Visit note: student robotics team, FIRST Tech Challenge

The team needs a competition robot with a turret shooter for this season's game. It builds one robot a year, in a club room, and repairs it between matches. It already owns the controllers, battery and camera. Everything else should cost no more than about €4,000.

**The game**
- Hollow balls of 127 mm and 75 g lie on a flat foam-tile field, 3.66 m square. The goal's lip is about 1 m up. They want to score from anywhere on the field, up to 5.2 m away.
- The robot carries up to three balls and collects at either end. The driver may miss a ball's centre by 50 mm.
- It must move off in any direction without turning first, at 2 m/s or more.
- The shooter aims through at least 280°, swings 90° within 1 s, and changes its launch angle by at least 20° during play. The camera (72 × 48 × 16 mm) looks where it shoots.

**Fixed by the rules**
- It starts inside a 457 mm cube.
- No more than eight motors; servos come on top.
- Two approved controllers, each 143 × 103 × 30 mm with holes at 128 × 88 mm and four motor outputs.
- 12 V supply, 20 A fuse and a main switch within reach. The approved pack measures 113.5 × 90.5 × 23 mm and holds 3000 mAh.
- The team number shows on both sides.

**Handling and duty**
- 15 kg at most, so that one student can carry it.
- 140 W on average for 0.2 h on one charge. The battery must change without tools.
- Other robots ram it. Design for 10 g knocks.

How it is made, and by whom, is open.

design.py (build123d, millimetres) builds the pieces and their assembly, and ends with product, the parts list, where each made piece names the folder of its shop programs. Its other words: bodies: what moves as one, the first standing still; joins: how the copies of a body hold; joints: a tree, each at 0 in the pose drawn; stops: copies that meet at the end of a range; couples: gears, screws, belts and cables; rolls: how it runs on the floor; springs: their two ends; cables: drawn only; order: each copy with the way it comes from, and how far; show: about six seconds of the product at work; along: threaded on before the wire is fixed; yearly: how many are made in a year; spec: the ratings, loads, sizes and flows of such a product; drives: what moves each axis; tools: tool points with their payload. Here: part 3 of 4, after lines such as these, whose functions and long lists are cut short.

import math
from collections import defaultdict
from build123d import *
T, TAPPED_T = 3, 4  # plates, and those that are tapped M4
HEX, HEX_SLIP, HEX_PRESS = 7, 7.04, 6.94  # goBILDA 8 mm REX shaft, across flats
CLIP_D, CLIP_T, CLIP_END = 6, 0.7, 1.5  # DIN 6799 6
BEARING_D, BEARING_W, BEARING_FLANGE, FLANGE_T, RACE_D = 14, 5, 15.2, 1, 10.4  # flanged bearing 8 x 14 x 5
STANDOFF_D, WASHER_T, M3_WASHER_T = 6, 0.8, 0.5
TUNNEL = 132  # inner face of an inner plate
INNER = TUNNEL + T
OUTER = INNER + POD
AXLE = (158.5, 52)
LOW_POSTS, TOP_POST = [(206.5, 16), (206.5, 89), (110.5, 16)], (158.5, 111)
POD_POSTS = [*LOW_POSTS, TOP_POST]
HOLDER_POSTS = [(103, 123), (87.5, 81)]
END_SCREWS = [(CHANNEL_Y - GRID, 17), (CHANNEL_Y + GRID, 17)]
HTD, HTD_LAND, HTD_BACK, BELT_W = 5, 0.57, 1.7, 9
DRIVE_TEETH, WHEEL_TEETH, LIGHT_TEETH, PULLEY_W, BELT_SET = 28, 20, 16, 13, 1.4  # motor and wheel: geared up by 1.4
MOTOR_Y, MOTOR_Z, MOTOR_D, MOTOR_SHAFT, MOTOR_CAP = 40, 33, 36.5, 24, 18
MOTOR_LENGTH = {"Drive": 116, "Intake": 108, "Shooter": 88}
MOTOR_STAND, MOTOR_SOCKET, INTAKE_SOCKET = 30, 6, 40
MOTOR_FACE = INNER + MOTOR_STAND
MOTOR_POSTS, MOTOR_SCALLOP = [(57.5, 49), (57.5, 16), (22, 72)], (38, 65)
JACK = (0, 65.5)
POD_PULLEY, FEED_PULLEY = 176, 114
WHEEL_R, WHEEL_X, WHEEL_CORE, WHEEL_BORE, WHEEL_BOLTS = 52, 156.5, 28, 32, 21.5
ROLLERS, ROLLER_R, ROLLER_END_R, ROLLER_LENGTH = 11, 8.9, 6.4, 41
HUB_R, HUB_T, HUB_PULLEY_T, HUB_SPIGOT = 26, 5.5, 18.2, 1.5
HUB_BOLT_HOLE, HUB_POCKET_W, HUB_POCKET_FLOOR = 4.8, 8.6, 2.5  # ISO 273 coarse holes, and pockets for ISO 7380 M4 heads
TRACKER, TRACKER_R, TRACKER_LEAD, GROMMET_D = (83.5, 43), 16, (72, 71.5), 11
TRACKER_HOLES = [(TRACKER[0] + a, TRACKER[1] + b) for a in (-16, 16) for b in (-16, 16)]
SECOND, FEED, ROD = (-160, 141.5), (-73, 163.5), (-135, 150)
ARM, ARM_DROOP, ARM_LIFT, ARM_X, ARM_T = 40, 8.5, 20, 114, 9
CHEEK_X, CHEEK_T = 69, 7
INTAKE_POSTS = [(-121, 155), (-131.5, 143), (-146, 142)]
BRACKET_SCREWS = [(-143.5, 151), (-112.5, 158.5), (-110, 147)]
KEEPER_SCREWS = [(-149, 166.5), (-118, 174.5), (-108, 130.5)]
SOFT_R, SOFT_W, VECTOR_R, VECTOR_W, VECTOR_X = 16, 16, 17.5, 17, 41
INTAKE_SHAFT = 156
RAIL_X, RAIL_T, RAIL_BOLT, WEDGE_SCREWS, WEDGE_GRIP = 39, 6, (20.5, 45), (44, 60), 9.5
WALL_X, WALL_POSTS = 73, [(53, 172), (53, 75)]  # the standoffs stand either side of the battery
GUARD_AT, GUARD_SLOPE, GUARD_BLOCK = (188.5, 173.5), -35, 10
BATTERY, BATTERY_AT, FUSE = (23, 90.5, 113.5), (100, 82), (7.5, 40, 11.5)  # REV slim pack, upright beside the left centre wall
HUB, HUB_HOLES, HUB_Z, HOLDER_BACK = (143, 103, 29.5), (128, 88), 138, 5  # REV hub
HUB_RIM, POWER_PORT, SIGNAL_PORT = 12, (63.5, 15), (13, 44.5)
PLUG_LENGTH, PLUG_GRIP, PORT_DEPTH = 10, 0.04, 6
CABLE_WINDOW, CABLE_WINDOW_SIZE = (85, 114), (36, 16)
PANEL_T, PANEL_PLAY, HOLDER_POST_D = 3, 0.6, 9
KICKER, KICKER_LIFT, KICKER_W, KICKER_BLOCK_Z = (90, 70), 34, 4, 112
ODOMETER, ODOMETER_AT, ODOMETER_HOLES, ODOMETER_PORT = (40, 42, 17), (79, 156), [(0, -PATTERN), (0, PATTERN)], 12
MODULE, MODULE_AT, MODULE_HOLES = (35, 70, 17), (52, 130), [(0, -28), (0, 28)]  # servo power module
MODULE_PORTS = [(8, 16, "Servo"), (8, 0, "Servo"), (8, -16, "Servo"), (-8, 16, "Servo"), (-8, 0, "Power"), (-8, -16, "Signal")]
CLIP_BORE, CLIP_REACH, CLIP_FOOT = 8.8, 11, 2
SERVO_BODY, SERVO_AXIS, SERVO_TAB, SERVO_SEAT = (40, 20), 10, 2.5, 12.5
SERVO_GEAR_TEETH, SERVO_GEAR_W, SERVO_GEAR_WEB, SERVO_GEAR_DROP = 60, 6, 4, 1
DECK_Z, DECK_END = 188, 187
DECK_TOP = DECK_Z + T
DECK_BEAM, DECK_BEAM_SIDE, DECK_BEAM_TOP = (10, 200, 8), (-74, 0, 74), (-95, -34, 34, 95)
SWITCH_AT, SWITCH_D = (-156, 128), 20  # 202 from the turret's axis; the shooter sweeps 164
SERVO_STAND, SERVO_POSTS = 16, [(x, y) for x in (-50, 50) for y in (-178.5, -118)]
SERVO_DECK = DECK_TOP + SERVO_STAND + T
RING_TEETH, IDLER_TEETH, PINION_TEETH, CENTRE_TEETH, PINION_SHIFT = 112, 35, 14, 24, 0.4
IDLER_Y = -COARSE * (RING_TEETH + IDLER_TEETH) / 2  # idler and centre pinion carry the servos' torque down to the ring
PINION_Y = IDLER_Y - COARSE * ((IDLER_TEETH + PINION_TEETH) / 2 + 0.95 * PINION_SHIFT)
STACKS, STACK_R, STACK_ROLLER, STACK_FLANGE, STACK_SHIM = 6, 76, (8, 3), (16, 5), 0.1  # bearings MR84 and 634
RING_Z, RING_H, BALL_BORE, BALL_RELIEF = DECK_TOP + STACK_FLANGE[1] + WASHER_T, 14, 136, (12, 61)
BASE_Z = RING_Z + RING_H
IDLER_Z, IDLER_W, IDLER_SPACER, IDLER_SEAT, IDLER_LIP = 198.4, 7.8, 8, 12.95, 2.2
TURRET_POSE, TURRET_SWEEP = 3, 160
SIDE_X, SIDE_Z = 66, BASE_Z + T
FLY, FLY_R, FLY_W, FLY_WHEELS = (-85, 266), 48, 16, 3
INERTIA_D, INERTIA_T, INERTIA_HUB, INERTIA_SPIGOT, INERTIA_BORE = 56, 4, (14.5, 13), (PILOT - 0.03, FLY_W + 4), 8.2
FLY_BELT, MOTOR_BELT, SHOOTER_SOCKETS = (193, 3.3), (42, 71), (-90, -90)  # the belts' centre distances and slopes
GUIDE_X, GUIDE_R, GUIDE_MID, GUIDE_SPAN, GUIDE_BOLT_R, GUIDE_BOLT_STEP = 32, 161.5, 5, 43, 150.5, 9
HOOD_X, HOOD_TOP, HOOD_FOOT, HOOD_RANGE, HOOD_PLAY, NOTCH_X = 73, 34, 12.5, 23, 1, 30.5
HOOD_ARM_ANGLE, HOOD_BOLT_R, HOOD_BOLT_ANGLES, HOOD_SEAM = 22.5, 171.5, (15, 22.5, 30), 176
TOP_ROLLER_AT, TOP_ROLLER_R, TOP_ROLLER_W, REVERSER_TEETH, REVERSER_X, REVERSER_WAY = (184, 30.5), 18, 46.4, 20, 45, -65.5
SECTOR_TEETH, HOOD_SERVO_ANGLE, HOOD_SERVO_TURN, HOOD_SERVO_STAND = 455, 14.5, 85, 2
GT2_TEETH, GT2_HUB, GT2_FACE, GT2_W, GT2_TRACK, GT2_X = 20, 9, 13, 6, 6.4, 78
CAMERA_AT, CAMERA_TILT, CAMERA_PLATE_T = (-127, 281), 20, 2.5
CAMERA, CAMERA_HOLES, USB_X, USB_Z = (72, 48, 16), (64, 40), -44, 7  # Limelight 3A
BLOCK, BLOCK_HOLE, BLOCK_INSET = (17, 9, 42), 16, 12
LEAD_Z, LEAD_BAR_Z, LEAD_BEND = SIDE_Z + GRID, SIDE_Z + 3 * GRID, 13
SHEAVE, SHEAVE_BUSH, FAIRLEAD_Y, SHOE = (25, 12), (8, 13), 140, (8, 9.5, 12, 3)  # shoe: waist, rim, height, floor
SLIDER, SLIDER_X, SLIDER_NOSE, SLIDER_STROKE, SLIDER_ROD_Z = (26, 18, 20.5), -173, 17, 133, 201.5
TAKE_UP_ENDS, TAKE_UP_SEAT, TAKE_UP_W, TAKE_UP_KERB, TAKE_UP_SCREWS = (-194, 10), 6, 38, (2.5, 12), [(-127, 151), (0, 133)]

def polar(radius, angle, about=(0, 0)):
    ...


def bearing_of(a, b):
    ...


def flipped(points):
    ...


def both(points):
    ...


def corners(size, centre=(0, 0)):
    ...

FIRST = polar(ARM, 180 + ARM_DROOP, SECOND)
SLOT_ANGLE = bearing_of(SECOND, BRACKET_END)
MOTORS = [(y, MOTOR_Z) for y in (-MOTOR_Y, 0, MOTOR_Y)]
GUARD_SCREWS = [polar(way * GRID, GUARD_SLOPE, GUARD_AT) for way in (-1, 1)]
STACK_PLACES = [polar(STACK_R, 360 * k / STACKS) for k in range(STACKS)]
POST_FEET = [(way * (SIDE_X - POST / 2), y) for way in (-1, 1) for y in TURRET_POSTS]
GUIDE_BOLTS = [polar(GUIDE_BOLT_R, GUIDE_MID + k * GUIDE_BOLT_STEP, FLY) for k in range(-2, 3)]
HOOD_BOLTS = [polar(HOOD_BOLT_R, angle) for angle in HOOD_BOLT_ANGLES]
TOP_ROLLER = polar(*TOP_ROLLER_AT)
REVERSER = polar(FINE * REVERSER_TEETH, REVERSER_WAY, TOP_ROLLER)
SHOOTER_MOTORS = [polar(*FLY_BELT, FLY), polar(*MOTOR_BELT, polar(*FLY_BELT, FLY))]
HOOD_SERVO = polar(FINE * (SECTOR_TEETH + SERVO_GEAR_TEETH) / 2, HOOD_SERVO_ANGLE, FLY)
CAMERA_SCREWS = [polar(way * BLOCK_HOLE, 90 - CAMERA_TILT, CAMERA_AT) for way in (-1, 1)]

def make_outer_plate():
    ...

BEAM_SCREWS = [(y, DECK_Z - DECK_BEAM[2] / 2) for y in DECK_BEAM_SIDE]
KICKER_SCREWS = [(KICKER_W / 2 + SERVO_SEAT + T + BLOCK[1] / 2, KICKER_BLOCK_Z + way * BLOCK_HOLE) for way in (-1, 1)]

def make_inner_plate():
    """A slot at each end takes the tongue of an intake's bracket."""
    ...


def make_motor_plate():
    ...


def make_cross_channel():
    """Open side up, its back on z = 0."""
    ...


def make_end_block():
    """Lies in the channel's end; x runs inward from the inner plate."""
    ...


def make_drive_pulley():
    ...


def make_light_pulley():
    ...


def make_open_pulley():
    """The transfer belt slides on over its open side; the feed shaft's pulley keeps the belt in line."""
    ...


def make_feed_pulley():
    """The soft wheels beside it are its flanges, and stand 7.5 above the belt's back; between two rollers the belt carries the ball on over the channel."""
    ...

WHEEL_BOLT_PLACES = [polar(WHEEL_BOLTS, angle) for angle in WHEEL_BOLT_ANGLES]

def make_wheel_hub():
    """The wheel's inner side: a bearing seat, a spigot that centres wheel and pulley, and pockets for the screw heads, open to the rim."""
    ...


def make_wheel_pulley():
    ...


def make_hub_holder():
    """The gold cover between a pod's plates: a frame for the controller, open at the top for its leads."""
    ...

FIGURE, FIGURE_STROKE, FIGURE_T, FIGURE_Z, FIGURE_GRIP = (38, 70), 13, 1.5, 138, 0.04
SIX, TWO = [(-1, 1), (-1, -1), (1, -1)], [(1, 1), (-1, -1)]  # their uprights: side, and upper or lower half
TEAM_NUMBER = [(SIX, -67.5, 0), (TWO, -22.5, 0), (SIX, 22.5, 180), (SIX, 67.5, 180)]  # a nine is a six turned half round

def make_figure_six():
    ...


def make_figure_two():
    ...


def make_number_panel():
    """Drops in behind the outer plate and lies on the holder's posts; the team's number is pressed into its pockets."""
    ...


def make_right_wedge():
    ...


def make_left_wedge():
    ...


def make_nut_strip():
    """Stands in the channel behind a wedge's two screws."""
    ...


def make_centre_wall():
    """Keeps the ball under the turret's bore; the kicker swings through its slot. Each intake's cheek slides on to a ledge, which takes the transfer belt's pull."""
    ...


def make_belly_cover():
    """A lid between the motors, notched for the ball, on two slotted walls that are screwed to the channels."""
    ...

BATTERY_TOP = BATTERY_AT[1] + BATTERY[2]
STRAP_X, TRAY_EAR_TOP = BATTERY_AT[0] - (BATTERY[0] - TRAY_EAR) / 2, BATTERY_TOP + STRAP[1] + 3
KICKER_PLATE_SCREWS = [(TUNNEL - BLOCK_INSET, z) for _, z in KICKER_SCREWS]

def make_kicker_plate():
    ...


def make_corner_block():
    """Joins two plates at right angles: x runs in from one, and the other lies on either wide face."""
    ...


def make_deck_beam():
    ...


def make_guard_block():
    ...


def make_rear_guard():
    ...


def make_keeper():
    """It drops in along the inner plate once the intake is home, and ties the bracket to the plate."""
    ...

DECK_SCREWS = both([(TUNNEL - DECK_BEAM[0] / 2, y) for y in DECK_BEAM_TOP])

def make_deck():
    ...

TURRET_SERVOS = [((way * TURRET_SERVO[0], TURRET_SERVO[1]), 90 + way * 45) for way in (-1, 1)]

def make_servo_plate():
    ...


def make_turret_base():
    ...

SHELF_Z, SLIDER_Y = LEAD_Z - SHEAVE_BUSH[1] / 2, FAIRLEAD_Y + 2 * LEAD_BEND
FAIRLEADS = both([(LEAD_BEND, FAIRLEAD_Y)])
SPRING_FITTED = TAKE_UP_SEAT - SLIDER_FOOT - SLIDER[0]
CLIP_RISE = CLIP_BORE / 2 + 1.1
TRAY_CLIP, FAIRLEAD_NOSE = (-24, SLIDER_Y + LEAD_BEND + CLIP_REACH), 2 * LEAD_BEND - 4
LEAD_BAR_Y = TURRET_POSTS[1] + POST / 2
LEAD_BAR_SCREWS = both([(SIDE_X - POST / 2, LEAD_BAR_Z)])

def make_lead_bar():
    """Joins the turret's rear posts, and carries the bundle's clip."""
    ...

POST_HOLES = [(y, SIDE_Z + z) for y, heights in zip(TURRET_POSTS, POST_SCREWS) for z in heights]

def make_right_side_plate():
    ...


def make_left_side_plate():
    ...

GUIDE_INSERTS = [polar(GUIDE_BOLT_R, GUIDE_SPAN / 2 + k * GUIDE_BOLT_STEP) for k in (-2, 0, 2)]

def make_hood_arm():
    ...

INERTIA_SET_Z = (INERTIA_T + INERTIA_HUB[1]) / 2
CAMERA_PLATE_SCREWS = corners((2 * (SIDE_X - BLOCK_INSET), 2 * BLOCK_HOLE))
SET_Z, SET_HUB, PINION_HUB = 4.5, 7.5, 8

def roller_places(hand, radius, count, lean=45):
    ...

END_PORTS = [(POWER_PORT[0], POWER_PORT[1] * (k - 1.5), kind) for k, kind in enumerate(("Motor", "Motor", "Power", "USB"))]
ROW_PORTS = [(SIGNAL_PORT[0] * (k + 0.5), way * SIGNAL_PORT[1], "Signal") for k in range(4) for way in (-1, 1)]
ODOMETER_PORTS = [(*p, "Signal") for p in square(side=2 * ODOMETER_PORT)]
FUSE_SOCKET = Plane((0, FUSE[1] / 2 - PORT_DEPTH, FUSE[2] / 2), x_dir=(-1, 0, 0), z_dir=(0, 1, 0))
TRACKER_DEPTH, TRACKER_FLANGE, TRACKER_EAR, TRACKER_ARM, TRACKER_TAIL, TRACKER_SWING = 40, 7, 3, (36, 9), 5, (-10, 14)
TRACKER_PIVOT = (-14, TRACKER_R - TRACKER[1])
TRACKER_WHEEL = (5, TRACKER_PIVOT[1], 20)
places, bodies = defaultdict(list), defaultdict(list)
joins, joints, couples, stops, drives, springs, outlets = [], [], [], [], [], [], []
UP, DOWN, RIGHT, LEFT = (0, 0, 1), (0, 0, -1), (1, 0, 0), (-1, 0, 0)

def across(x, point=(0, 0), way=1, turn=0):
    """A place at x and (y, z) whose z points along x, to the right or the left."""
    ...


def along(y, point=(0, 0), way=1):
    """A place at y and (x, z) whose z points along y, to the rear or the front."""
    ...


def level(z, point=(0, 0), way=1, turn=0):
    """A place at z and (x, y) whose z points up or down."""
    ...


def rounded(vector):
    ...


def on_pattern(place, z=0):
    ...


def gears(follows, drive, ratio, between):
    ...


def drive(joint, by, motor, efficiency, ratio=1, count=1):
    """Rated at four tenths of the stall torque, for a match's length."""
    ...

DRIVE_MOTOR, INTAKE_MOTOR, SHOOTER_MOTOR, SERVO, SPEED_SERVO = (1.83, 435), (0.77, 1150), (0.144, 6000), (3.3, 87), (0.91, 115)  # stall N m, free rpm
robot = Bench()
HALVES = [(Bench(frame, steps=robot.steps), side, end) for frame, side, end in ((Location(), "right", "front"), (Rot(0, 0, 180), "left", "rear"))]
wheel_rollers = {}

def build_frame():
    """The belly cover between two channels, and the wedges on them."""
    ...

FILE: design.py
def build_pod_drive(bench, side):
    """Three motors on their plate: one for each wheel, and the middle one for an intake."""
    ends = ("front", "rear") if side == "right" else ("rear", "front")
    socket = INTAKE_SOCKET if side == "right" else -INTAKE_SOCKET
    axes = [f"{ends[0]} {side} motor", f"{ends[0]} intake motor", f"{ends[1]} {side} motor"]
    jack = bench.hinge(f"{side} jackshaft", across(INNER, JACK))
    block = bench.aside()
    plate = block.put("Motor plate", across(MOTOR_FACE))
    block.bearing(across(MOTOR_FACE + T, JACK), plate, jack)
    block.put("Motor standoff", *[across(INNER, p) for p in both(MOTOR_POSTS)], way=LEFT)
    block.put("Button screw M4x10", *[across(MOTOR_FACE + T, p) for p in both(MOTOR_POSTS)])
    motors = [block.motor(kind, across(MOTOR_FACE, p), block.hinge(axis, across(MOTOR_FACE, p)), socket * (kind == "Intake")) for kind, p, axis in zip(("Drive", "Intake", "Drive"), MOTORS, axes)]
    block.put("Button screw M4x10", *[place for p in MOTORS for place in on_pattern(across(MOTOR_FACE + T, p))])
    for p, axis in zip(MOTORS, axes):
        block.put("Spacer 8", across(MOTOR_FACE + T, p), body=axis)
    pulleys = [block.pulley(piece, across(POD_PULLEY, p), axis, motor[1]) for piece, p, axis, motor in zip(("Drive pulley", "Light pulley", "Drive pulley"), MOTORS, axes, motors)]
    bench.take(f"{side} motors", block, RIGHT, 150)
    bench.put("Cap screw M4x10", *[across(TUNNEL, p, -1) for p in both(MOTOR_POSTS)], travel=100)
    shaft = bench.put("Jackshaft", across(FEED_PULLEY, JACK), body=jack, travel=90)
    bench.put("Spacer 3", across(MOTOR_FACE + T + FLANGE_T, JACK), body=jack)
    bench.put("Spacer 4", across(POD_PULLEY - 4, JACK), body=jack)
    outer = bench.pulley("Light pulley", across(POD_PULLEY, JACK), jack, shaft)
    bench.put("Spacer 4", across(FEED_PULLEY + PULLEY_W, JACK), body=jack, way=LEFT, travel=90)
    inner = bench.pulley("Open pulley", across(FEED_PULLEY + PULLEY_W, JACK, -1), jack, shaft, 90)
    bench.belt("Jackshaft belt", across(POD_PULLEY + BELT_SET), axes[1], jack, [pulleys[1], outer])
    return {"motors": motors, "axes": axes, "pulleys": pulleys, "ends": ends, "jack": jack, "jack pulley": inner}


def build_tunnel_side(bench, side):
    """An inner plate with its motors, standoffs and centre wall, screwed to the channels and the wedges."""
    plate = bench.aside()
    inner = plate.put("Inner plate", Rot(0, 0, 180) * across(-INNER) if side == "left" else across(TUNNEL))
    plate.bearing(across(TUNNEL, JACK, -1), inner, f"{side} jackshaft")
    plate.put("Grommet", across(TUNNEL, flipped([TRACKER_LEAD])[0] if side == "left" else TRACKER_LEAD))
    plate.put("Window grommet", *[across(TUNNEL, p) for p in both([CABLE_WINDOW])])
    plate.put("Deck beam", Pos(TUNNEL - DECK_BEAM[0] / 2, 0, BEAM_SCREWS[0][1]), way=LEFT)
    plate.put("Button screw M4x12", *[across(INNER, p) for p in BEAM_SCREWS])
    plate.put("Standoff 56", *[across(WALL_X + T, p) for p in both(WALL_POSTS)], way=LEFT)
    plate.put("Button screw M4x10", *[across(INNER, p) for p in both(WALL_POSTS)])
    plate.put("Standoff 56", *[across(INNER, p) for p in both(LOW_POSTS)])
    plate.put("Wheel axle", *[across(INNER, p) for p in both([AXLE])])
    plate.put("Button screw M4x10", *[across(TUNNEL, p, -1) for p in both(LOW_POSTS)])
    plate.put("Button screw M4x8", *[across(TUNNEL, p, -1) for p in both([AXLE])])
    if side == "left":
        plate.cased("Odometry computer", across(TUNNEL, ODOMETER_AT, -1), ODOMETER[2], ODOMETER_PORTS, ODOMETER_HOLES)
    else:
        plate.cased("Servo power module", across(TUNNEL, MODULE_AT, -1), MODULE[2], MODULE_PORTS, MODULE_HOLES)
    pod = build_pod_drive(plate, side)
    if side == "right":
        build_kicker(plate)
    else:
        pod["tray"] = plate.put("Battery tray", Location(), way=LEFT, travel=90)
    wall = plate.aside()
    wall.put("Centre wall", across(WALL_X))
    wall.put("Standoff 28", *[across(RAIL_X + RAIL_T, p) for p in both([RAIL_BOLT])], way=LEFT)
    wall.put("Button screw M4x10", *[across(WALL_X + T, p) for p in both([RAIL_BOLT])])
    plate.take(f"{side} centre wall", wall, LEFT, 50)
    plate.put("Button screw M4x10", *[across(WALL_X, p, -1) for p in both(WALL_POSTS)])
    bench.take(f"{side} inner plate", plate, [(0, 0, 8), (110, 0, 0)])
    bench.put("Button screw M4x8", *[across(INNER, p) for p in both(END_SCREWS)], travel=70)
    bench.put("Button screw M4x12", *[across(RAIL_X, p, -1) for p in both([RAIL_BOLT])], way=[(-20, 0, 0), (0, 0, 160)])
    return pod

def build_pod(bench, side, pod):
    """Wheels, odometry pod, controller and outer plate."""
    tracker = across(INNER, (TRACKER[0] if side == "right" else -TRACKER[0], TRACKER[1]))
    spindle = tracker * Pos(*TRACKER_WHEEL) * Rot(0, 90 * (side == "left"), 0)
    kind = "Forward" if side == "right" else "Sideways"
    arm = bench.hinge(f"{side} odometry arm", tracker * Pos(*TRACKER_PIVOT), range=list(TRACKER_SWING), holds_by="load", lifted=True)
    wheel = bench.hinge(f"{side} odometry wheel", spindle, on=arm)
    unit = bench.unit([(f"{kind} odometry pod", tracker, None), (f"{kind} odometry arm", tracker, arm), (f"{kind} odometry wheel", spindle, wheel)], travel=70)
    stops.extend({"joint": arm, "at": at, "between": [unit[1], unit[0]]} for at in TRACKER_SWING)
    bench.put("Cap screw M4x8", *[across(TUNNEL, p, -1) for p in (TRACKER_HOLES if side == "right" else flipped(TRACKER_HOLES))], travel=15)
    for k, way in ((0, -1), (2, 1)):
        axle = (way * AXLE[0], AXLE[1])
        name = bench.hinge(f"{pod['ends'][k // 2]} {side} wheel", across(WHEEL_X, axle))
        wheel, centre = bench.aside(name), across(WHEEL_X, axle)
        hand = "Right-hand" if way < 0 else "Left-hand"
        rollers = [(f"{hand} mecanum roller", centre * Rot(0, 0, -90) * place, None) for place in roller_places(-way, WHEEL_R - ROLLER_R, ROLLERS)]
        wheel_rollers[name] = wheel.unit([(f"{hand} mecanum wheel", centre * Rot(0, 0, -90), None), *rollers])[1:]
        inside, outside = WHEEL_X - WHEEL_CORE / 2, WHEEL_X + WHEEL_CORE / 2
        hub = wheel.put("Wheel hub", across(inside - HUB_T, axle), way=LEFT, travel=50)
        wheel.bearing(across(inside - HUB_T, axle, -1), hub, "frame")
        cap = wheel.aside()
        pulley = cap.put("Wheel pulley", across(outside, axle))
        cap.put("Insert", *[across(outside, axle, -1) * Pos(*p) for p in WHEEL_BOLT_PLACES], press=pulley)
        cap.bearing(across(outside + HUB_PULLEY_T, axle), pulley, "frame")
        wheel.take(f"{name} pulley", cap, RIGHT, 30)
        wheel.put("Button screw M4x35", *[across(inside - HUB_POCKET_FLOOR, axle, -1) * Pos(*p) for p in WHEEL_BOLT_PLACES], travel=50)
        bench.put("Spacer 1", across(INNER, axle), travel=70)
        bench.take(name, wheel, RIGHT, 70)
        bench.put("Spacer 1", across(OUTER - 1, axle))
        belt = across(POD_PULLEY + BELT_SET, (way * MOTOR_Y, MOTOR_Z), turn=bearing_of((way * MOTOR_Y, MOTOR_Z), axle))
        bench.belt("Drive belt", belt, pod["axes"][k], name, [pod["pulleys"][k], pulley], WHEEL_TEETH / DRIVE_TEETH)
        drive(name, pod["motors"][k], DRIVE_MOTOR, 0.95, WHEEL_TEETH / DRIVE_TEETH)
    bench.put("Standoff 56", *[across(INNER, p) for p in both([TOP_POST])])
    bench.put("Button screw M4x10", *[across(TUNNEL, p, -1) for p in both([TOP_POST])])
    holder = bench.put("Hub holder", across(INNER), travel=70)
    bench.put("Insert", *[across(OUTER, p) for p in both(HOLDER_POSTS)], press=holder)
    bench.cased("Control hub" if side == "right" else "Expansion hub", across(INNER + HOLDER_BACK, (0, HUB_Z)), HUB_RIM, both([*END_PORTS, *ROW_PORTS]), corners(HUB_HOLES), 70)
    bench.put("Outer plate", across(OUTER))
    bench.put("Button screw M4x10", *[across(OUTER + T, p) for p in both(POD_POSTS)])
    bench.put("Button screw M4x8", *[across(OUTER + T, p) for p in both([AXLE, *HOLDER_POSTS])])
    return holder


def build_kicker(plate):
    face = KICKER_W / 2 + SERVO_SEAT
    name = plate.hinge("kicker", along(0, KICKER), range=[0, KICKER_LIFT])
    bench = plate.aside()
    bench.put("Kicker plate", along(face + T, way=-1))
    bench.put("Corner block", Pos(TUNNEL, face + T + BLOCK[1] / 2, KICKER_BLOCK_Z) * Rot(0, 0, 180), way=(0, 1, 0))
    bench.put("Button screw M4x10", *[along(face, p, -1) for p in KICKER_PLATE_SCREWS])
    servo, _ = bench.servo("Servo", along(face, KICKER, -1) * Rot(0, 0, -90), name, ("Kicker", along(KICKER_W / 2, way=-1)), KICKER_W, "Button screw M4x8")
    plate.take("kicker", bench, LEFT, 110)
    plate.put("Button screw M4x8", *[across(INNER, p) for p in KICKER_SCREWS], travel=70)
    drive(name, servo, SERVO, 1)


def build_roller(bench, name, piece, start, point, wheels):
    """A hexagon shaft with its soft wheels pressed on, from the middle outward."""
    roller = bench.aside(name)
    shaft = roller.put(piece, across(start, point))
    pulley = roller.put("Feed pulley", across(-PULLEY_W / 2, point), press=shaft, travel=180) if 0 not in wheels else None
    for x in wheels:
        roller.put("Soft wheel", across(x, point), way=(-1 if x < 0 else 1, 0, 0), press=shaft, travel=180)
    return roller, shaft, pulley


def build_intake(bench, end, pod):
    """A module that slides into the inner plates' slots."""
    second, feed = (bench.hinge(f"{end} {name} roller", across(0, p)) for name, p in (("second", SECOND), ("feed", FEED)))
    arm = bench.hinge(f"{end} arm", across(0, SECOND, -1), range=[0, ARM_LIFT], holds_by="load")
    first = bench.hinge(f"{end} roller", across(0, FIRST), on=arm)
    module, cheek_face = bench.aside(), CHEEK_X + CHEEK_T
    pair = [-PULLEY_W / 2 - 0.2 - SOFT_W * (k + 0.5) - 0.1 * k for k in (0, 1)]
    posts = {}

    def cheek(on, way):
        plate = on.put("Intake cheek", across(CHEEK_X if way > 0 else -cheek_face), way=(way, 0, 0))
        for point, body in ((SECOND, second), (FEED, feed)):
            on.bearing(across(way * cheek_face, point, way), plate, body)
        posts[way] = on.put("Standoff 56", *[across(way * cheek_face, p, way) for p in INTAKE_POSTS])
        on.put("Cap screw M4x16", *[across(way * CHEEK_X, p, -way) for p in INTAKE_POSTS])

    cheek(module, -1)
    module.put("Intake rod", across(-CHEEK_X, ROD))
    roller, second_shaft, second_pulley = build_roller(module, second, "Intake shaft", -INTAKE_SHAFT, SECOND, pair)
    module.take(second, roller, RIGHT, 160)
    clip_face = -cheek_face - FLANGE_T - 1 - CLIP_T - 0.1
    roller, feed_shaft, feed_pulley = build_roller(module, feed, "Feed shaft", clip_face - CLIP_END, FEED, pair)
    module.take(feed, roller, RIGHT, 60)
    module.belt("Feed belt", across(-BELT_W / 2), feed, second, [feed_pulley, second_pulley])  # it slides on from the right, before the wheels of that side
    for point, body, shaft in ((SECOND, second, second_shaft), (FEED, feed, feed_shaft)):
        for x in pair:
            module.put("Soft wheel", across(-x, point), body=body, press=shaft, travel=180)
    right = module.aside()
    cheek(right, 1)
    module.take(f"{end} right cheek", right, RIGHT, 110)
    module.put("Spacer 1", across(-cheek_face - FLANGE_T, FEED, -1), body=feed)
    module.put("E-clip", across(clip_face, FEED), body=feed, way=(0, -1, 0))
    module.collar(across(cheek_face + FLANGE_T + 2 * SET_Z + 0.1, FEED, -1), feed, feed_shaft, RIGHT, 70)
    transfer = FEED_PULLEY + PULLEY_W - BELT_SET - BELT_W
    module.put("Spacer 1", across(transfer - BELT_SET - 29, FEED), body=feed, travel=50)
    module.put("Spacer 28", across(transfer - BELT_SET - 28, FEED), body=feed, travel=50)
    driven = module.pulley("Light pulley", across(transfer - BELT_SET, FEED), feed, feed_shaft)
    for way in (-1, 1):
        module.put("Button screw M4x12", across(way * cheek_face, ROD, way))
    for way in (-1, 1):
        link = module.aside(arm)
        name = link.put("Intake arm", across(ARM_X if way > 0 else -ARM_X - ARM_T, SECOND))
        link.bearing(across(way * (ARM_X + ARM_T), SECOND, way), name, second)
        link.bearing(across(way * ARM_X, FIRST, -way), name, first)
        module.take(f"{end} arm {way}", link, (way, 0, 0), 60)
        if way < 0:
            roller, first_shaft, _ = build_roller(module, first, "Intake shaft", -INTAKE_SHAFT, FIRST, [0, -SOFT_W - 0.1, SOFT_W + 0.1])
            for hand, flank in (("Right-hand", -1), ("Left-hand", 1)):
                for k in range(4):
                    place = across(flank * (VECTOR_X - 0.1 + VECTOR_W * (k + 0.5)), FIRST)
                    hub, _ = roller.unit([(f"{hand} vector wheel", place, None), (f"{hand} vector rollers", place, None)], (flank, 0, 0), 140)
                    joins.append([hub, first_shaft, "press"])
                roller.put("Spacer 4", across(flank * (VECTOR_X - 0.1 + 4 * VECTOR_W), FIRST, flank), travel=60)
            module.take(first, roller, RIGHT, 70)
    stops.extend({"joint": arm, "at": at, "between": [name, posts[1][2]]} for at in (0, ARM_LIFT))
    for way, hand in ((-1, "Left"), (1, "Right")):
        module.put("Spacer 10", across(way * (ARM_X + ARM_T + FLANGE_T), SECOND, way), body=second, travel=50)
        side = module.aside()
        bracket = side.put(f"{hand} intake bracket", across(way * TUNNEL))
        side.bearing(across(way * (INNER + T), SECOND, way), bracket, second)
        module.take(f"{end} {hand.lower()} bracket", side, (way, 0, 0), 50)
        module.put("Cap screw M4x12", *[across(way * (INNER + T), p, way) for p in INTAKE_POSTS])
    module.collar(across(ARM_X + ARM_T + 1, FIRST, turn=60), first, first_shaft)
    module.put("Spacer 4", across(-INNER - T - FLANGE_T, SECOND, -1), body=second)  # the collar's screw turns clear of the bracket's screw heads
    module.collar(across(-INNER - T - FLANGE_T - 4 - 2 * SET_Z - 0.1, SECOND), second, second_shaft, LEFT)
    module.put("Spacer 10", across(INTAKE_SHAFT - PULLEY_W - 10, FIRST), body=first)
    module.put("Spacer 4", across(INNER + T + FLANGE_T, SECOND), body=second)
    ends = [module.pulley("Light pulley", across(INTAKE_SHAFT - PULLEY_W, p), body, shaft) for p, body, shaft in ((FIRST, first, first_shaft), (SECOND, second, second_shaft))]
    for point, body in ((FIRST, first), (SECOND, second)):
        module.put("E-clip", across(-INTAKE_SHAFT + CLIP_END, point), body=body, way=(0, -1, 0))
    module.body = arm
    module.belt("Roller belt", across(INTAKE_SHAFT - PULLEY_W + BELT_SET), first, second, ends)
    bench.take(f"{end} intake", module, (0, *polar(-1, SLOT_ANGLE)), 190)
    for way in (-1, 1):
        bench.put("Keeper", across(TUNNEL - TAPPED_T if way > 0 else -TUNNEL), way=UP, travel=80)
        bench.put("Button screw M4x8", *[across(way * INNER, p, way) for p in KEEPER_SCREWS])
        bench.put("Cap screw M4x10", *[across(way * (INNER + T), p, way) for p in BRACKET_SCREWS])
    bench.belt("Transfer belt", across(transfer), pod["jack"], feed, [pod["jack pulley"], driven])  # it hangs loose on the module's pulley until the module is home, then slides on to the open pulley
    drive(second, pod["motors"][1], INTAKE_MOTOR, 0.88)


def build_guard():
    bench = robot.aside(frame=Pos(0, *GUARD_AT) * Rot(GUARD_SLOPE, 0, 0))
    ends = both([(TUNNEL - GUARD_BLOCK / 2, 0)])
    bench.put("Rear guard", Pos(0, 0, GUARD_BLOCK / 2))
    bench.put("Guard block", *[Pos(*p) for p in ends], way=DOWN)
    bench.put("Button screw M4x12", *[level(GUARD_BLOCK / 2 + T, p) for p in ends])
    robot.take("guard", bench, (0, 1, 0), 70)
    for way in (-1, 1):
        robot.put("Button screw M4x12", *[across(way * INNER, p, way) for p in GUARD_SCREWS])


def build_shooter(bench):
    """Flywheel, hood and camera between two side plates, with the hood's servo and the motors."""
    side_face = SIDE_X + T
    hood_frame = across(0, FLY)
    fly, hood = bench.hinge("flywheel", hood_frame), bench.hinge("hood", hood_frame, range=[0, HOOD_RANGE])
    top, reverser = (bench.hinge(name, hood_frame * Pos(*p), on=hood) for name, p in (("top roller", TOP_ROLLER), ("reverser", REVERSER)))
    hood_gear = bench.hinge("hood servo", across(0, HOOD_SERVO))
    sides = {}
    for way, hand in ((-1, "Left"), (1, "Right")):
        side = sides[way] = bench.aside()
        plate = side.put(f"{hand} side plate", across(SIDE_X if way > 0 else -side_face))
        side.bearing(across(way * side_face, FLY, way), plate, fly)
        guide = side.aside(frame=across(way * SIDE_X, FLY) * Rot(0, 0, GUIDE_MID) * Rot(90 + 90 * way, 0, 0) * Rot(0, 0, -GUIDE_SPAN / 2))
        name = guide.put("Ball guide", Location())
        guide.put("Insert", *[level(0, p, -1) for p in GUIDE_INSERTS], press=name)
        side.take(f"{hand.lower()} guide", guide, (-way, 0, 0), 50)
        side.put("Button screw M4x8", *[across(way * side_face, p, way) for p in GUIDE_BOLTS[::2]])
        side.put("Corner block", CAMERA_FRAME * Pos(way * SIDE_X, 0, 0) * Rot(90, 0, 0) * Rot(0, 0, 90 + 90 * way), way=(-way, 0, 0))
        side.put("Cap screw M4x8", *[across(way * side_face, p, way) for p in CAMERA_SCREWS])
    place = across(-SIDE_X + HOOD_SERVO_STAND + SERVO_TAB, HOOD_SERVO, -1, 180 - HOOD_SERVO_TURN)
    servo, pinion = sides[-1].geared_servo("Servo", place, hood_gear, (HOOD_SERVO_TURN - HOOD_SERVO_ANGLE) % (360 / SERVO_GEAR_TEETH), behind=True)
    motors, pulleys = [], []
    for point, socket, name in zip(SHOOTER_MOTORS, SHOOTER_SOCKETS, ("lower shooter motor", "upper shooter motor")):
        motors.append(sides[1].motor("Shooter", across(SIDE_X, point), bench.hinge(name, across(SIDE_X, point)), socket))
        sides[1].put("Cap screw M4x8", *on_pattern(across(side_face, point)))
        pulleys.append(sides[1].locked("GT2 pulley", across(GT2_X - GT2_TRACK, point), name))
    bench.steps += sides[-1].steps

    wheel, stack = bench.aside(fly), FLY_W * FLY_WHEELS / 2
    clip_face = -GT2_X - CLIP_T - 0.1
    wheel.put("Flywheel shaft", across(clip_face - CLIP_END, FLY))
    wheel.locked("Inertia hub", across(-stack, FLY, -1), travel=70, z=INERTIA_SET_Z)
    for k in range(FLY_WHEELS):
        wheel.put("Flywheel", across(-stack + k * FLY_W, FLY), travel=140)
    wheel.locked("Inertia hub", across(stack, FLY), travel=100, z=INERTIA_SET_Z)
    for way in (-1, 1):
        wheel.put("Cap screw M4x60", *on_pattern(across(way * (stack + INERTIA_T), FLY, way))[::2], travel=100)
    bench.take("flywheels", wheel, RIGHT, 70)
    bench.take("right side", sides[1], RIGHT, 130)
    camera = bench.aside(frame=CAMERA_FRAME * Pos(0, 0, BLOCK[1] / 2))
    camera.put("Camera plate", Location())
    camera.put("Camera", Pos(0, 0, CAMERA_PLATE_T))
    camera.put("Button screw M4x8", *[level(0, p, -1) for p in corners(CAMERA_HOLES)])
    bench.take("camera", camera, Plane(CAMERA_FRAME).z_dir, 40)
    bench.put("Cap screw M4x10", *[CAMERA_FRAME * Pos(*p, BLOCK[1] / 2 + CAMERA_PLATE_T) for p in CAMERA_PLATE_SCREWS])

    head = bench.aside(hood, hood_frame)
    shell = head.put("Hood", Location())
    at_top, at_reverser = Pos(*TOP_ROLLER) * Rot(0, 0, REVERSER_WAY), Pos(*REVERSER) * Rot(0, 0, REVERSER_WAY + 180 / REVERSER_TEETH)
    rearward, upward = ((*polar(1, TOP_ROLLER_AT[1] + angle), 0) for angle in (0, 90))
    for way in (-1, 1):
        head.put("Insert", *[level(way * HOOD_X, p, way) for p in HOOD_BOLTS], press=shell)
    for place, z, body in ((at_reverser, NOTCH_X, reverser), (at_top, NOTCH_X, top), (at_top, -NOTCH_X, top)):
        inward = -1 if z > 0 else 1
        head.bearing(place * level(z, way=inward), shell, body, [(0, 0, 8 * inward), (*polar(40, TOP_ROLLER_AT[1] + 60), 0)])
    for place, body in ((at_top, top), (at_reverser, reverser)):
        head.bearing(place * level(HOOD_X), shell, body)
    pair = head.aside()
    reversing = pair.put("Reversing pinion", at_reverser * Pos(0, 0, REVERSER_X), body=reverser)
    reversed_ = pair.put("Reversing pinion", at_top * Pos(0, 0, REVERSER_X), body=top)
    head.take("reversing gears", pair, rearward)
    stub = NOTCH_X - FLANGE_T - 1 - CLIP_T - 0.1
    head.put("Reverser shaft", at_reverser * Pos(0, 0, stub - CLIP_END), body=reverser, travel=90)
    head.put("Spacer 1", at_reverser * level(NOTCH_X - FLANGE_T, way=-1), body=reverser, way=[(0, 0, -8), (*polar(40, TOP_ROLLER_AT[1] + 60), 0)])
    head.put("E-clip", at_reverser * Pos(0, 0, stub) * Rot(0, 0, -90), body=reverser, way=Plane(at_reverser).y_dir)
    roller = head.aside(top)
    core = roller.put("Roller core", at_top * Pos(0, 0, -TOP_ROLLER_W / 2))
    joins.append([roller.put("Roller tyre", at_top * Pos(0, 0, -TOP_ROLLER_W / 2), travel=60), core, "overmould"])  # it is cast on the core, not pushed over it
    head.take("top roller", roller, upward, 60)
    head.put("Spacer 6", *[at_top * level(way * TOP_ROLLER_W / 2, way=way) for way in (-1, 1)], body=top, way=upward)
    joins.append([core, head.put("Roller shaft", at_top * Pos(0, 0, -NOTCH_X - 6), body=top, travel=160), "press"])
    for place, body in ((at_top, top), (at_reverser, reverser)):
        head.put("Set screw", place * Pos(0, HEX / 2 + 4, REVERSER_X + SET_Z) * Rot(-90, 0, 0), body=body)
    bench.take("hood", head, (0, *polar(1, HOOD_TOP + 10)), 80)
    bench.steps[-1]["turn"] = {"at": rounded((TURRET * hood_frame).position), "axis": bench.direction(RIGHT), "angle": HOOD_RANGE}
    arms = {}
    for way, piece in ((-1, "Hood sector"), (1, "Hood arm")):
        bench.put("Spacer 2", across(way * (side_face + FLANGE_T), FLY, way), body=fly, travel=50)
        arm = bench.aside(hood)
        arms[way] = arm.put(piece, across(HOOD_X if way > 0 else -HOOD_X - T, FLY, turn=HOOD_ARM_ANGLE))
        arm.bearing(across(way * HOOD_X, FLY, -way), arms[way], fly)
        bench.take(f"hood arm {way}", arm, (way, 0, 0), 50)
        bench.put("Button screw M4x8", *[hood_frame * level(way * (HOOD_X + T), p, way) for p in HOOD_BOLTS], body=hood)
        bench.put("Spacer 1", across(way * (GT2_X - 1), FLY, way), body=fly)
    bench.put("E-clip", across(clip_face, FLY), body=fly, way=(0, -1, 0))
    main = bench.locked("GT2 pulley", across(GT2_X, FLY), fly)
    bench.put("Spacer 4", hood_frame * at_reverser * Pos(0, 0, HOOD_X + FLANGE_T), body=reverser)
    upper = bench.locked("GT2 pulley", hood_frame * at_reverser * Pos(0, 0, GT2_X), reverser)
    track = GT2_X + GT2_HUB + (GT2_FACE - GT2_W - GT2_TRACK) / 2
    bench.belt("Motor belt", across(track - GT2_TRACK), "upper shooter motor", "lower shooter motor", pulleys[::-1])
    bench.belt("Flywheel belt", across(track), "lower shooter motor", fly, [pulleys[0], main])
    bench.body = hood
    bench.belt("Hood belt", across(track + GT2_TRACK, FLY), reverser, fly, [upper, main])
    gears(top, reverser, -1, [reversed_, reversing])
    gears(hood_gear, hood, -SECTOR_TEETH / SERVO_GEAR_TEETH, [pinion, arms[-1]])
    drive(hood, servo, SERVO, 0.9, SECTOR_TEETH / SERVO_GEAR_TEETH)
    drive(fly, motors[0], SHOOTER_MOTOR, 0.95, count=2)


TURRET = Rot(0, 0, TURRET_POSE)
CAMERA_FRAME = Pos(0, *CAMERA_AT) * Rot(90 - CAMERA_TILT, 0, 0)
TURRET_RATIO = CENTRE_TEETH / SERVO_GEAR_TEETH * RING_TEETH / PINION_TEETH


def meshing(towards, turn, teeth, mate_teeth):
    """The turn of the gear that meshes with one turned by turn, and stands in the direction towards from it."""
    return towards + 180 + ((towards - turn) * teeth / 360 + 0.5) * 360 / mate_teeth


def build_turret_bearing(deck, turret):
    """Six roller posts, each screwed up on its own and slid on to the edge of the deck's bore: a small bearing rolls in the bore, and a large one above and below it reaches 3.9 over the deck."""
    roller, flange, shim = ("Bearing MR84", STACK_ROLLER[1]), ("Bearing 634", STACK_FLANGE[1]), ("Shim", STACK_SHIM)
    stack = [flange, shim, roller, shim, flange, ("Washer", WASHER_T), ("Standoff 14", RING_H)]
    for k, point in enumerate(STACK_PLACES):
        post, z = deck.aside(turret, TURRET), BASE_Z - sum(height for _, height in stack)
        post.put("Button screw M4x20", level(z, point, -1))
        for piece, height in stack:
            post.put(piece, level(z, point))
            z += height
        deck.take(f"roller post {k + 1}", post, [(*polar(-10, TURRET_POSE + 360 * k / STACKS), 0), (0, 0, 50)])
    ring = deck.put("Ring gear", TURRET * Pos(0, 0, RING_Z), body=turret)
    base = deck.aside(turret, TURRET)
    base.put("Turret base", Pos(0, 0, BASE_Z))
    base.put("Square beam", *[Pos(*p, SIDE_Z) for p in POST_FEET])
    base.put("Button screw M4x8", *[level(BASE_Z, p, -1) for p in POST_FEET])
    base.put("Lead bar", along(LEAD_BAR_Y, (0, 0)))
    base.put("Button screw M4x10", *[along(LEAD_BAR_Y + TAPPED_T, p) for p in LEAD_BAR_SCREWS])
    base.clip(along(LEAD_BAR_Y + TAPPED_T, (-CLIP_REACH, LEAD_BAR_Z)))
    deck.take("turret base", base, UP)
    deck.put("Cap screw M4x10", *[TURRET * level(SIDE_Z, p) for p in STACK_PLACES if p[1] < 1], body=turret, travel=50)
    deck.put("Button screw M4x10", *[TURRET * level(SIDE_Z, p) for p in STACK_PLACES if p[1] > 1], body=turret, travel=50)  # low heads where the ball passes
    return ring


def build_take_up(deck):
    """The turret's bundle leaves between two sheaves; a third on a sprung slider keeps it taut over the tray."""
    bench, slider = deck.aside(), "lead slider"
    rod = lambda x: across(x, (SLIDER_Y, SLIDER_ROD_Z))
    joints.append({"name": slider, "type": "slide", "on": "frame", "moves": slider, "at": rounded(rod(SLIDER_X).position), "axis": list(RIGHT), "range": [0, SLIDER_STROKE], "holds_by": "load"})
    tray, clip = bench.put("Lead tray", Location()), level(LEAD_Z - CLIP_RISE, TRAY_CLIP, turn=90)
    bench.put("Insert", *[level(DECK_TOP, p, -1) for p in TAKE_UP_SCREWS], press=tray)
    bench.put("Insert", clip, *[level(SHELF_Z, p) for p in FAIRLEADS], press=tray)
    block = bench.put("Lead slider", Pos(SLIDER_X, SLIDER_Y, SLIDER_ROD_Z), body=slider)
    bench.put("Insert", level(SHELF_Z, (SLIDER_X, SLIDER_Y)), body=slider, press=block)
    spring = bench.put("Slider spring", rod(TAKE_UP_SEAT - SPRING_FITTED), way=UP)
    springs.append({"copy": spring, "from": [slider, rounded(rod(TAKE_UP_SEAT - SPRING_FITTED).position)], "to": ["frame", rounded(rod(TAKE_UP_SEAT).position)]})
    stops.extend({"joint": slider, "at": at, "between": [block, tray]} for at in (0, SLIDER_STROKE))
    bench.put("Slider rod", rod(TAKE_UP_ENDS[0]), way=LEFT, travel=230)
    bench.put("Button screw M4x12", rod(TAKE_UP_ENDS[1]))
    bench.sheave("slider sheave", (SLIDER_X, SLIDER_Y), slider)
    for point, side in zip(FAIRLEADS, ("right", "left")):
        bench.sheave(f"{side} sheave", point)
    bench.clip(clip)
    deck.take("take-up", bench, UP)
    deck.put("Button screw M4x8", *[level(DECK_Z, p, -1) for p in TAKE_UP_SCREWS])


def build_deck():
    """The deck with the turret's bearing and drive, built on the bench and set on the chassis; the shooter goes on last."""
    deck = robot.aside()
    turret = deck.hinge("turret", level(DECK_TOP), range=[-TURRET_SWEEP - TURRET_POSE, TURRET_SWEEP - TURRET_POSE])
    idler, centre = deck.hinge("turret idler", level(IDLER_Z, (0, IDLER_Y))), deck.hinge("turret pinion", level(DECK_TOP, (0, PINION_Y)))
    plate = deck.put("Deck", Pos(0, 0, DECK_Z))
    joins.append([deck.put("Main switch", Pos(*SWITCH_AT, DECK_TOP)), plate, "snap"])
    ring = build_turret_bearing(deck, turret)
    build_take_up(deck)

    idler_turn = meshing(-90, TURRET_POSE, RING_TEETH, IDLER_TEETH)
    wheel, seat = deck.aside(idler), level(DECK_TOP + IDLER_SPACER, (0, IDLER_Y))
    idler_gear = wheel.put("Turret idler", level(IDLER_Z + IDLER_W, (0, IDLER_Y), -1, -idler_turn))
    joins.append([wheel.unit([("Idler bearing outer ring", seat, None), ("Idler bearing inner ring", seat, "frame")], DOWN)[0], idler_gear, "press"])
    wheel.put("Idler spacer", level(DECK_TOP, (0, IDLER_Y)), body="frame", way=DOWN)
    deck.take("idler", wheel, [(0, -15, 0), (0, 0, 70)])
    deck.put("Button screw M4x20", seat * Pos(0, 0, 5), travel=70)
    deck.put("Nut", level(DECK_Z, (0, IDLER_Y), -1))

    pinion_turn = meshing(-90, idler_turn, IDLER_TEETH, PINION_TEETH)
    spindle = level(0, (0, PINION_Y), turn=pinion_turn)
    deck.bearing(spindle * level(DECK_TOP), plate, centre)
    shaft = deck.aside(centre)
    axle = shaft.put("Pinion shaft", spindle * level(DECK_Z - 1))
    lower = shaft.put("Turret pinion", spindle * level(DECK_TOP + FLANGE_T + 0.1), press=axle)
    deck.take("pinion", shaft, UP, 80)
    deck.put("Standoff 16", *[level(DECK_TOP, p) for p in SERVO_POSTS])
    deck.put("Button screw M4x10", *[level(DECK_Z, p, -1) for p in SERVO_POSTS])
    shelf = deck.aside()
    shelf.bearing(spindle * level(SERVO_DECK - T, way=-1), shelf.put("Servo plate", Pos(0, 0, SERVO_DECK - T)), centre)
    deck.take("servo plate", shelf, UP, 60)
    deck.put("Cap screw M4x10", *[level(SERVO_DECK, p) for p in SERVO_POSTS])
    small = deck.locked("Centre pinion", spindle * level(SERVO_DECK + SERVO_SEAT - SERVO_GEAR_DROP - PINION_HUB), centre)
    for (point, turn), side in zip(TURRET_SERVOS, ("left", "right")):
        place = level(SERVO_DECK, point, turn=turn)
        name = deck.hinge(f"{side} turret servo", place)
        gear_turn = meshing(bearing_of((0, PINION_Y), point), pinion_turn, CENTRE_TEETH, SERVO_GEAR_TEETH) - turn
        servo, gear = deck.geared_servo("Turret servo", place, name, gear_turn % (360 / SERVO_GEAR_TEETH))
        gears(name, centre, -CENTRE_TEETH / SERVO_GEAR_TEETH, [gear, small])
    gears(idler, turret, -RING_TEETH / IDLER_TEETH, [idler_gear, ring])
    gears(centre, idler, -IDLER_TEETH / PINION_TEETH, [lower, idler_gear])
    drive(turret, servo, SPEED_SERVO, 0.8, TURRET_RATIO, 2)
    robot.take("deck", deck, UP, 60)
    robot.put("Button screw M4x10", *[level(DECK_TOP, p) for p in DECK_SCREWS])

    shooter = robot.aside(turret, TURRET)
    build_shooter(shooter)
    robot.take("shooter", shooter, UP, 70)
    for way in (-1, 1):
        lower, upper = ([TURRET * across(way * (SIDE_X + T), p, way) for p in POST_HOLES[k::2]] for k in (0, 1))
        robot.put("Button screw M4x10", *upper, body=turret)
        robot.put("Lead shoe", *lower, body=turret)
        robot.put("Button screw M4x12", *[place * Pos(0, 0, SHOE[3]) for place in lower], body=turret)


def build_battery(tray):
    """It drops in and lifts out from above, with the turret ahead, and needs no tool."""
    fuse = Pos(FUSE_X, FUSE_Y, BATTERY_TOP)
    _, holder = robot.unit([("Battery", Pos(-BATTERY_AT[0], 0, BATTERY_AT[1]), None), ("Fuse holder", fuse, None)], travel=130)
    strap = robot.copy("Battery strap", Pos(-STRAP_X, 0, BATTERY_TOP))
    robot.steps.append({"put": [strap], "in_place": "threaded"})
    joins.append([strap, tray, "tie"])
    robot.put("Power plug", fuse * Location(FUSE_SOCKET), travel=12, press=holder)


# ---------------------------------------------------------------- wiring; between the plugs the leads are tied to the plates' ribs and standoffs

POWER, SIGNAL, USB = 3.5, 2, 3  # leads: a twin lead's thickness
LANE, LANE_X, UNDER_DECK = 7, 170, DECK_Z - 4
PLUG_END = PLUG_LENGTH - PORT_DEPTH - 1
PORT_X, CASE_X = INNER + HOLDER_BACK + HUB_RIM + PLUG_END, TUNNEL - MODULE[2] - PLUG_END
FUSE_X, FUSE_Y = -BATTERY_AT[0] - (BATTERY[0] - FUSE[0]) / 2, 22
BUNDLE_X = FAIRLEAD_NOSE + 6
BUNDLE_CLIP = (0, LEAD_BAR_Y + TAPPED_T + CLIP_RISE)


def bends(corner_points, radius):
    """Where each straight of a lead begins and ends, with its direction."""
    points = [Vector(p) for p in corner_points]
    ways = [(b - a).normalized() for a, b in zip(points, points[1:])]
    marks = [(points[0], ways[0])]
    for corner, before, after in zip(points[1:], ways, ways[1:]):
        reach = radius * math.tan(math.radians(before.get_angle(after)) / 2)
        marks += [(corner - before * reach, before), (corner + after * reach, after)]
    return [*marks, (points[-1], ways[-1])]


def run(body, diameter, corner_points):
    """The bends have three diameters' radius and a little more."""
    return [(body, *mark) for mark in bends(corner_points, 3.15 * diameter)]


def lead(diameter, marks):
    apart = [marks[0], *[b for a, b in zip(marks, marks[1:]) if (b[1] - a[1]).length > 0.3]]
    return {"d": diameter, "finish": "black rubber", "through": [[body, [round(v, 2) for v in point], rounded(way)] for body, point, way in apart]}


def quarter(x, y, points):
    """Points of the right rear quarter, mirrored into another."""
    return [(x * a, y * b, c) for a, b, c in points]


def on_turret(points):
    return [tuple((TURRET * Pos(*p)).position) for p in points]


def to_power_port(lane, *start):
    """Through the inner half of a cable window to the port of that number at the hub's end."""
    y, z, port = CABLE_WINDOW[0] - 3, CABLE_WINDOW[1] - 11 + LANE * lane, (END_PORTS[lane][0], HUB_Z + END_PORTS[lane][1])
    return [*[(*p, z) for p in start[:-1]], (start[-1], y, z), (LANE_X, y, z), (LANE_X, *port), (PORT_X, *port)]


def to_signal_port(lane, *start):
    """Through the outer half of a cable window: lanes 0 and 1 to the encoder ports, 2 and 3 to the hub's upper row."""
    y, z = CABLE_WINDOW[0] + 4, CABLE_WINDOW[1] - 7.5 + LANE * lane
    port = (SIGNAL_PORT[0] * (2.5 if lane in (1, 2) else 3.5), HUB_Z + SIGNAL_PORT[1] * (1 if lane > 1 else -1))
    return [*[(*p, z) for p in start[:-1]], (start[-1], y, z), (LANE_X + 8, y, z), (LANE_X + 8, *port), (PORT_X, *port)]

def to_module(port, x):
    y, z, _ = MODULE_PORTS[port]
    return [(at, MODULE_AT[0] - y, MODULE_AT[1] + z) for at in (x, CASE_X)]


def to_odometer(port, x):
    y, z, _ = ODOMETER_PORTS[port]
    return [(-at, y - ODOMETER_AT[0], ODOMETER_AT[1] + z) for at in (x, CASE_X)]


def from_motor(kind, face, axis, turn, aside, out):
    """A lead's way out of the motor's socket, in which the power lead and the encoder's lie side by side."""
    return [(face - MOTOR_LENGTH[kind] + MOTOR_SOCKET, *polar(aside, turn, polar(MOTOR_D / 2 - 4.5 + reach, 90 + turn, axis))) for reach in (0, out)]


def chassis_leads():
    drive, intake = ("Drive", MOTOR_FACE, MOTORS[2], 0), ("Intake", MOTOR_FACE, MOTORS[1], -INTAKE_SOCKET)
    drive_lead = [*from_motor(*drive, -2, 13), (104, 72, 60), *to_power_port(0, 104)]
    drive_encoder = [*from_motor(*drive, 3, 8), (106, 79, 55), *to_signal_port(0, 110)]
    intake_lead = [*from_motor(*intake, -2, 31), (67, 67, 71), (96, 81, 72), *to_power_port(1, 96)]
    intake_encoder = [*from_motor(*intake, 3, 27), (66, 70, 66), (100, 78, 66), *to_signal_port(1, 100)]
    servo_lead = [(45.5, -140, UNDER_DECK + 1), (70, -116, UNDER_DECK + 1.5)]
    link = [(88, 85.4, 14.3), *to_power_port(2, 88)]
    serial = [(100, 68.5, 19), (116, 96, 50), *to_signal_port(2, (116, 100), 122)]
    tracker = [(INNER + 8, TRACKER_LEAD[0], TRACKER[1] + 19), (INNER + 8, *TRACKER_LEAD)]
    feed, back = ([(SWITCH_AT[0] + x, y, z) for y, z in ((SWITCH_AT[1], DECK_TOP - 25), (SWITCH_AT[1], 153), (105, 153), (105, top))] for x, top in ((3, 201), (-3, 205.5)))
    battery = [(FUSE_X, y, BATTERY_TOP + FUSE[2] / 2) for y in (FUSE_Y + FUSE[1] / 2 + PLUG_END, 66)]
    pigtail = [(FUSE_X, -22, BATTERY_TOP - 1), *[(FUSE_X, y, BATTERY_TOP + FUSE[2] / 2) for y in (-8, FUSE_Y - FUSE[1] / 2 + 1)]]
    power = [
        pigtail,
        [*battery, *feed[::-1]],
        [*back, (-110, 105, back[-1][2]), *quarter(-1, 1, to_power_port(2, (110, 105), 110))],
        [*quarter(-1, -1, link)[::-1], *quarter(1, -1, link)],
        [*to_module(4, 92)[::-1], *to_power_port(2, 92)],
        *[quarter(x, y, drive_lead) for x in (-1, 1) for y in (-1, 1)],
        *[quarter(x, -1, intake_lead) for x in (-1, 1)],
    ]
    signal = [
        *[quarter(x, y, drive_encoder) for x in (-1, 1) for y in (-1, 1)],
        *[quarter(x, -1, intake_encoder) for x in (-1, 1)],
        [*quarter(-1, 1, serial)[::-1], *serial],
        [*to_module(5, 104)[::-1], (104, 72, 127.5), *to_signal_port(3, 104)],
        [servo_lead[0], (104, -87, 178), (104, 44, 179), *to_module(0, 104)],
        [*quarter(-1, 1, servo_lead), (-58, -101, 186), (85, -101, 186), (98, -86, 185), (98, 44, 185), *to_module(1, 98)],
        [(KICKER[0], 37, KICKER[1] + 29), (KICKER[0], 37, 114), *to_module(2, 102)],
        [*quarter(-1, 1, tracker), (-116, *TRACKER_LEAD), (-105, 45, 65), (-105, -64, 65), *to_odometer(3, 105)],
        [*tracker, (112, *TRACKER_LEAD), (106, 68.5, 15), (-106, 68.5, 15), (-112, 66, 56), (-100, 40, 57), (-100, -63, 57), *to_odometer(0, 100)],
        [*to_odometer(2, 104)[::-1], *quarter(-1, -1, to_signal_port(2, 104))],
    ]
    return [lead(diameter, run("frame", diameter, route)) for diameter, routes in ((POWER, power), (SIGNAL, signal)) for route in routes]


def in_bundle(left, up):
    """A lead's way in the sleeved bundle: up through the deck, through the tray's clip, round the slider's sheave and the fairlead, and up through the turret's clip."""
    outer, inner, turn = SLIDER_Y + LEAD_BEND, SLIDER_Y - LEAD_BEND, SLIDER_X - LEAD_BEND
    rise = [(BUNDLE_X, 118, UNDER_DECK - 2), (BUNDLE_X, 125, UNDER_DECK - 2), (BUNDLE_X, 159, LEAD_Z)]
    on_tray = [(*p, LEAD_Z) for p in ((BUNDLE_X, outer), (turn, outer), (turn, inner), (0, inner), (0, FAIRLEAD_Y - 8))]
    centre = bends([*rise, *on_tray, *on_turret([(*BUNDLE_CLIP, LEAD_Z), (*BUNDLE_CLIP, LEAD_BAR_Z + 4)])], LEAD_BEND)
    marks, offset, before = [], Vector(-left, 0, up), centre[0][1]
    for k, (point, way) in enumerate(centre):
        if before.cross(way).length > 1e-6:
            offset = offset.rotate(Axis((0, 0, 0), before.cross(way)), before.get_angle(way))
        marks.append(("turret" if k >= len(centre) - 3 else "lead slider" if point.X < SLIDER_X + 1 else "frame", point + offset, way))
        before = way
    return marks


def turret_leads():
    """Six leads run in one braided sleeve of 8.8, gripped by a clip at each end."""
    lower, upper = (("Shooter", SIDE_X, axis, turn) for axis, turn in zip(SHOOTER_MOTORS, SHOOTER_SOCKETS))
    usb_z = BLOCK[1] / 2 + CAMERA_PLATE_T + USB_Z
    camera = [tuple((CAMERA_FRAME * Pos(*p)).position) for p in ((USB_X, 0, -18), (USB_X, 0, usb_z), (4 - CAMERA[0] / 2, 0, usb_z))]
    servo = [(-39, *polar(-out, HOOD_SERVO_TURN, HOOD_SERVO)) for out in (60, 29)]
    ends = [  # thickness, place in the bundle, its way back to the controller, the height at which it leaves the turret's clip, and its way on from there
        (POWER, (-1.8, 1.2), to_power_port(1, (84, 105), 118), 253, [(-16, 138), *from_motor(*lower, 2, 17)[::-1]]),
        (SIGNAL, (0, 3.3), to_signal_port(1, (100, 99), 112), 248.5, [(-16, 144), *from_motor(*lower, -3, 23)[::-1]]),
        (POWER, (1.8, 1.2), quarter(-1, 1, to_power_port(1, (84, 105), 118)), 253.5, [(-8, 152), *from_motor(*upper, 2, 17)[::-1]]),
        (SIGNAL, (2.6, -1.5), quarter(-1, 1, to_signal_port(1, (100, 110), 104)), 248.5, [(14, 100), (-8, 158), *from_motor(*upper, -3, 23)[::-1]]),
        (SIGNAL, (-2.6, -1.5), [*to_module(3, 80)[::-1], (80, 111, 146)][::-1], 248.5, [(-39, 109), *servo]),
        (USB, (0, -1.6), to_power_port(3, (92, 94), 120), 253.5, [(-25, 90), (-52, 104, 243), (-80, 104, 243), (-80, 60, 240), (-74, 20, 234), (-74, -15, 232), (-74, -40, 236), (-50, -58, 240), (-47, -98, 248), *camera]),
    ]
    leads = []
    for diameter, place, below, height, beyond in ends:
        bundle, (x, y, _) = in_bundle(*place), below[0]
        start, end = bundle[0][1], bundle[-1][1]
        to_bundle = [*below[::-1], (x, y, start.Z), (start.X, y, start.Z), start]
        from_bundle = [end, (end.X, end.Y, height), *on_turret([(*p, height)[:3] for p in beyond])]
        leads.append(lead(diameter, [*run("frame", diameter, to_bundle), *bundle, *run("turret", diameter, from_bundle)]))
    return leads


def plug_in(leads):
    """A plug goes into every socket at which a lead ends."""
    ends = [Vector(cable["through"][k][1]) for cable in leads for k in (0, -1)]
    for place, kind, host in outlets:
        if any(((place * Pos(0, 0, PORT_DEPTH + PLUG_END)).position - end).length < 0.1 for end in ends):
            robot.put(f"{kind} plug", place, travel=12, press=host)


# ---------------------------------------------------------------- the whole robot

cables = [*chassis_leads(), *turret_leads()]
build_frame()
pods = [build_tunnel_side(bench, side) for bench, side, _ in HALVES]
for (bench, _, end), pod in zip(HALVES, pods):
    build_intake(bench, end, pod)
build_guard()
holders = [build_pod(bench, side, pod) for (bench, side, _), pod in zip(HALVES, pods)]
plug_in(cables)
build_deck()
build_battery(pods[1]["tray"])
for (bench, side, _), holder in zip(HALVES, holders):
    panel, front = bench.aside(), OUTER - PANEL_PLAY / 2
    plate = panel.put("Number panel", across(front - PANEL_T))
    for piece, shape in (("Figure six", SIX), ("Figure two", TWO)):
        panel.put(piece, *[across(front - FIGURE_T, (y, FIGURE_Z), turn=turn) for uprights, y, turn in TEAM_NUMBER if uprights is shape], press=plate)
    bench.take(f"{side} number panel", panel, UP, 140)
    joins.append([plate, holder, "rests"])


def copies(name, piece):
    return [place * piece for place in places[name]]


if __name__ == "__main__":
    assembly = Compound(children=[
        *copies("Outer plate", make_outer_plate()),  # Outer plate
        *copies("Inner plate", make_inner_plate()),  # Inner plate
        *copies("Motor plate", make_motor_plate()),  # Motor plate
        *copies("Cross channel", make_cross_channel()),  # Cross channel
        *copies("End block", make_end_block()),  # End block
        *copies("Nut strip", make_nut_strip()),  # Nut strip
        *copies("Centre wall", make_centre_wall()),  # Centre wall
        *copies("Lead bar", make_lead_bar()),  # Lead bar
        *copies("Kicker plate", make_kicker_plate()),  # Kicker plate
        *copies("Corner block", make_corner_block()),  # Corner block
        *copies("Deck beam", make_deck_beam()),  # Deck beam
        *copies("Guard block", make_guard_block()),  # Guard block
        *copies("Rear guard", make_rear_guard()),  # Rear guard
        *copies("Keeper", make_keeper()),  # Keeper
        *copies("Deck", make_deck()),  # Deck
        *copies("Servo plate", make_servo_plate()),  # Servo plate
        *copies("Turret base", make_turret_base()),  # Turret base
        *copies("Right side plate", make_right_side_plate()),  # Right side plate
        *copies("Left side plate", make_left_side_plate()),  # Left side plate
        *copies("Hood arm", make_hood_arm()),  # Hood arm
        *copies("Drive pulley", make_drive_pulley()),  # Drive pulley
        *copies("Light pulley", make_light_pulley()),  # Light pulley
        *copies("Open pulley", make_open_pulley()),  # Open pulley
        *copies("Feed pulley", make_feed_pulley()),  # Feed pulley
        *copies("Wheel hub", make_wheel_hub()),  # Wheel hub
        *copies("Wheel pulley", make_wheel_pulley()),  # Wheel pulley
        *copies("Hub holder", make_hub_holder()),  # Hub holder
        *copies("Number panel", make_number_panel()),  # Number panel
        *copies("Figure six", make_figure_six()),  # Figure six
        *copies("Figure two", make_figure_two()),  # Figure two
        *copies("Right wedge", make_right_wedge()),  # Right wedge
        *copies("Left wedge", make_left_wedge()),  # Left wedge
        *copies("Belly cover", make_belly_cover()),  # Belly cover
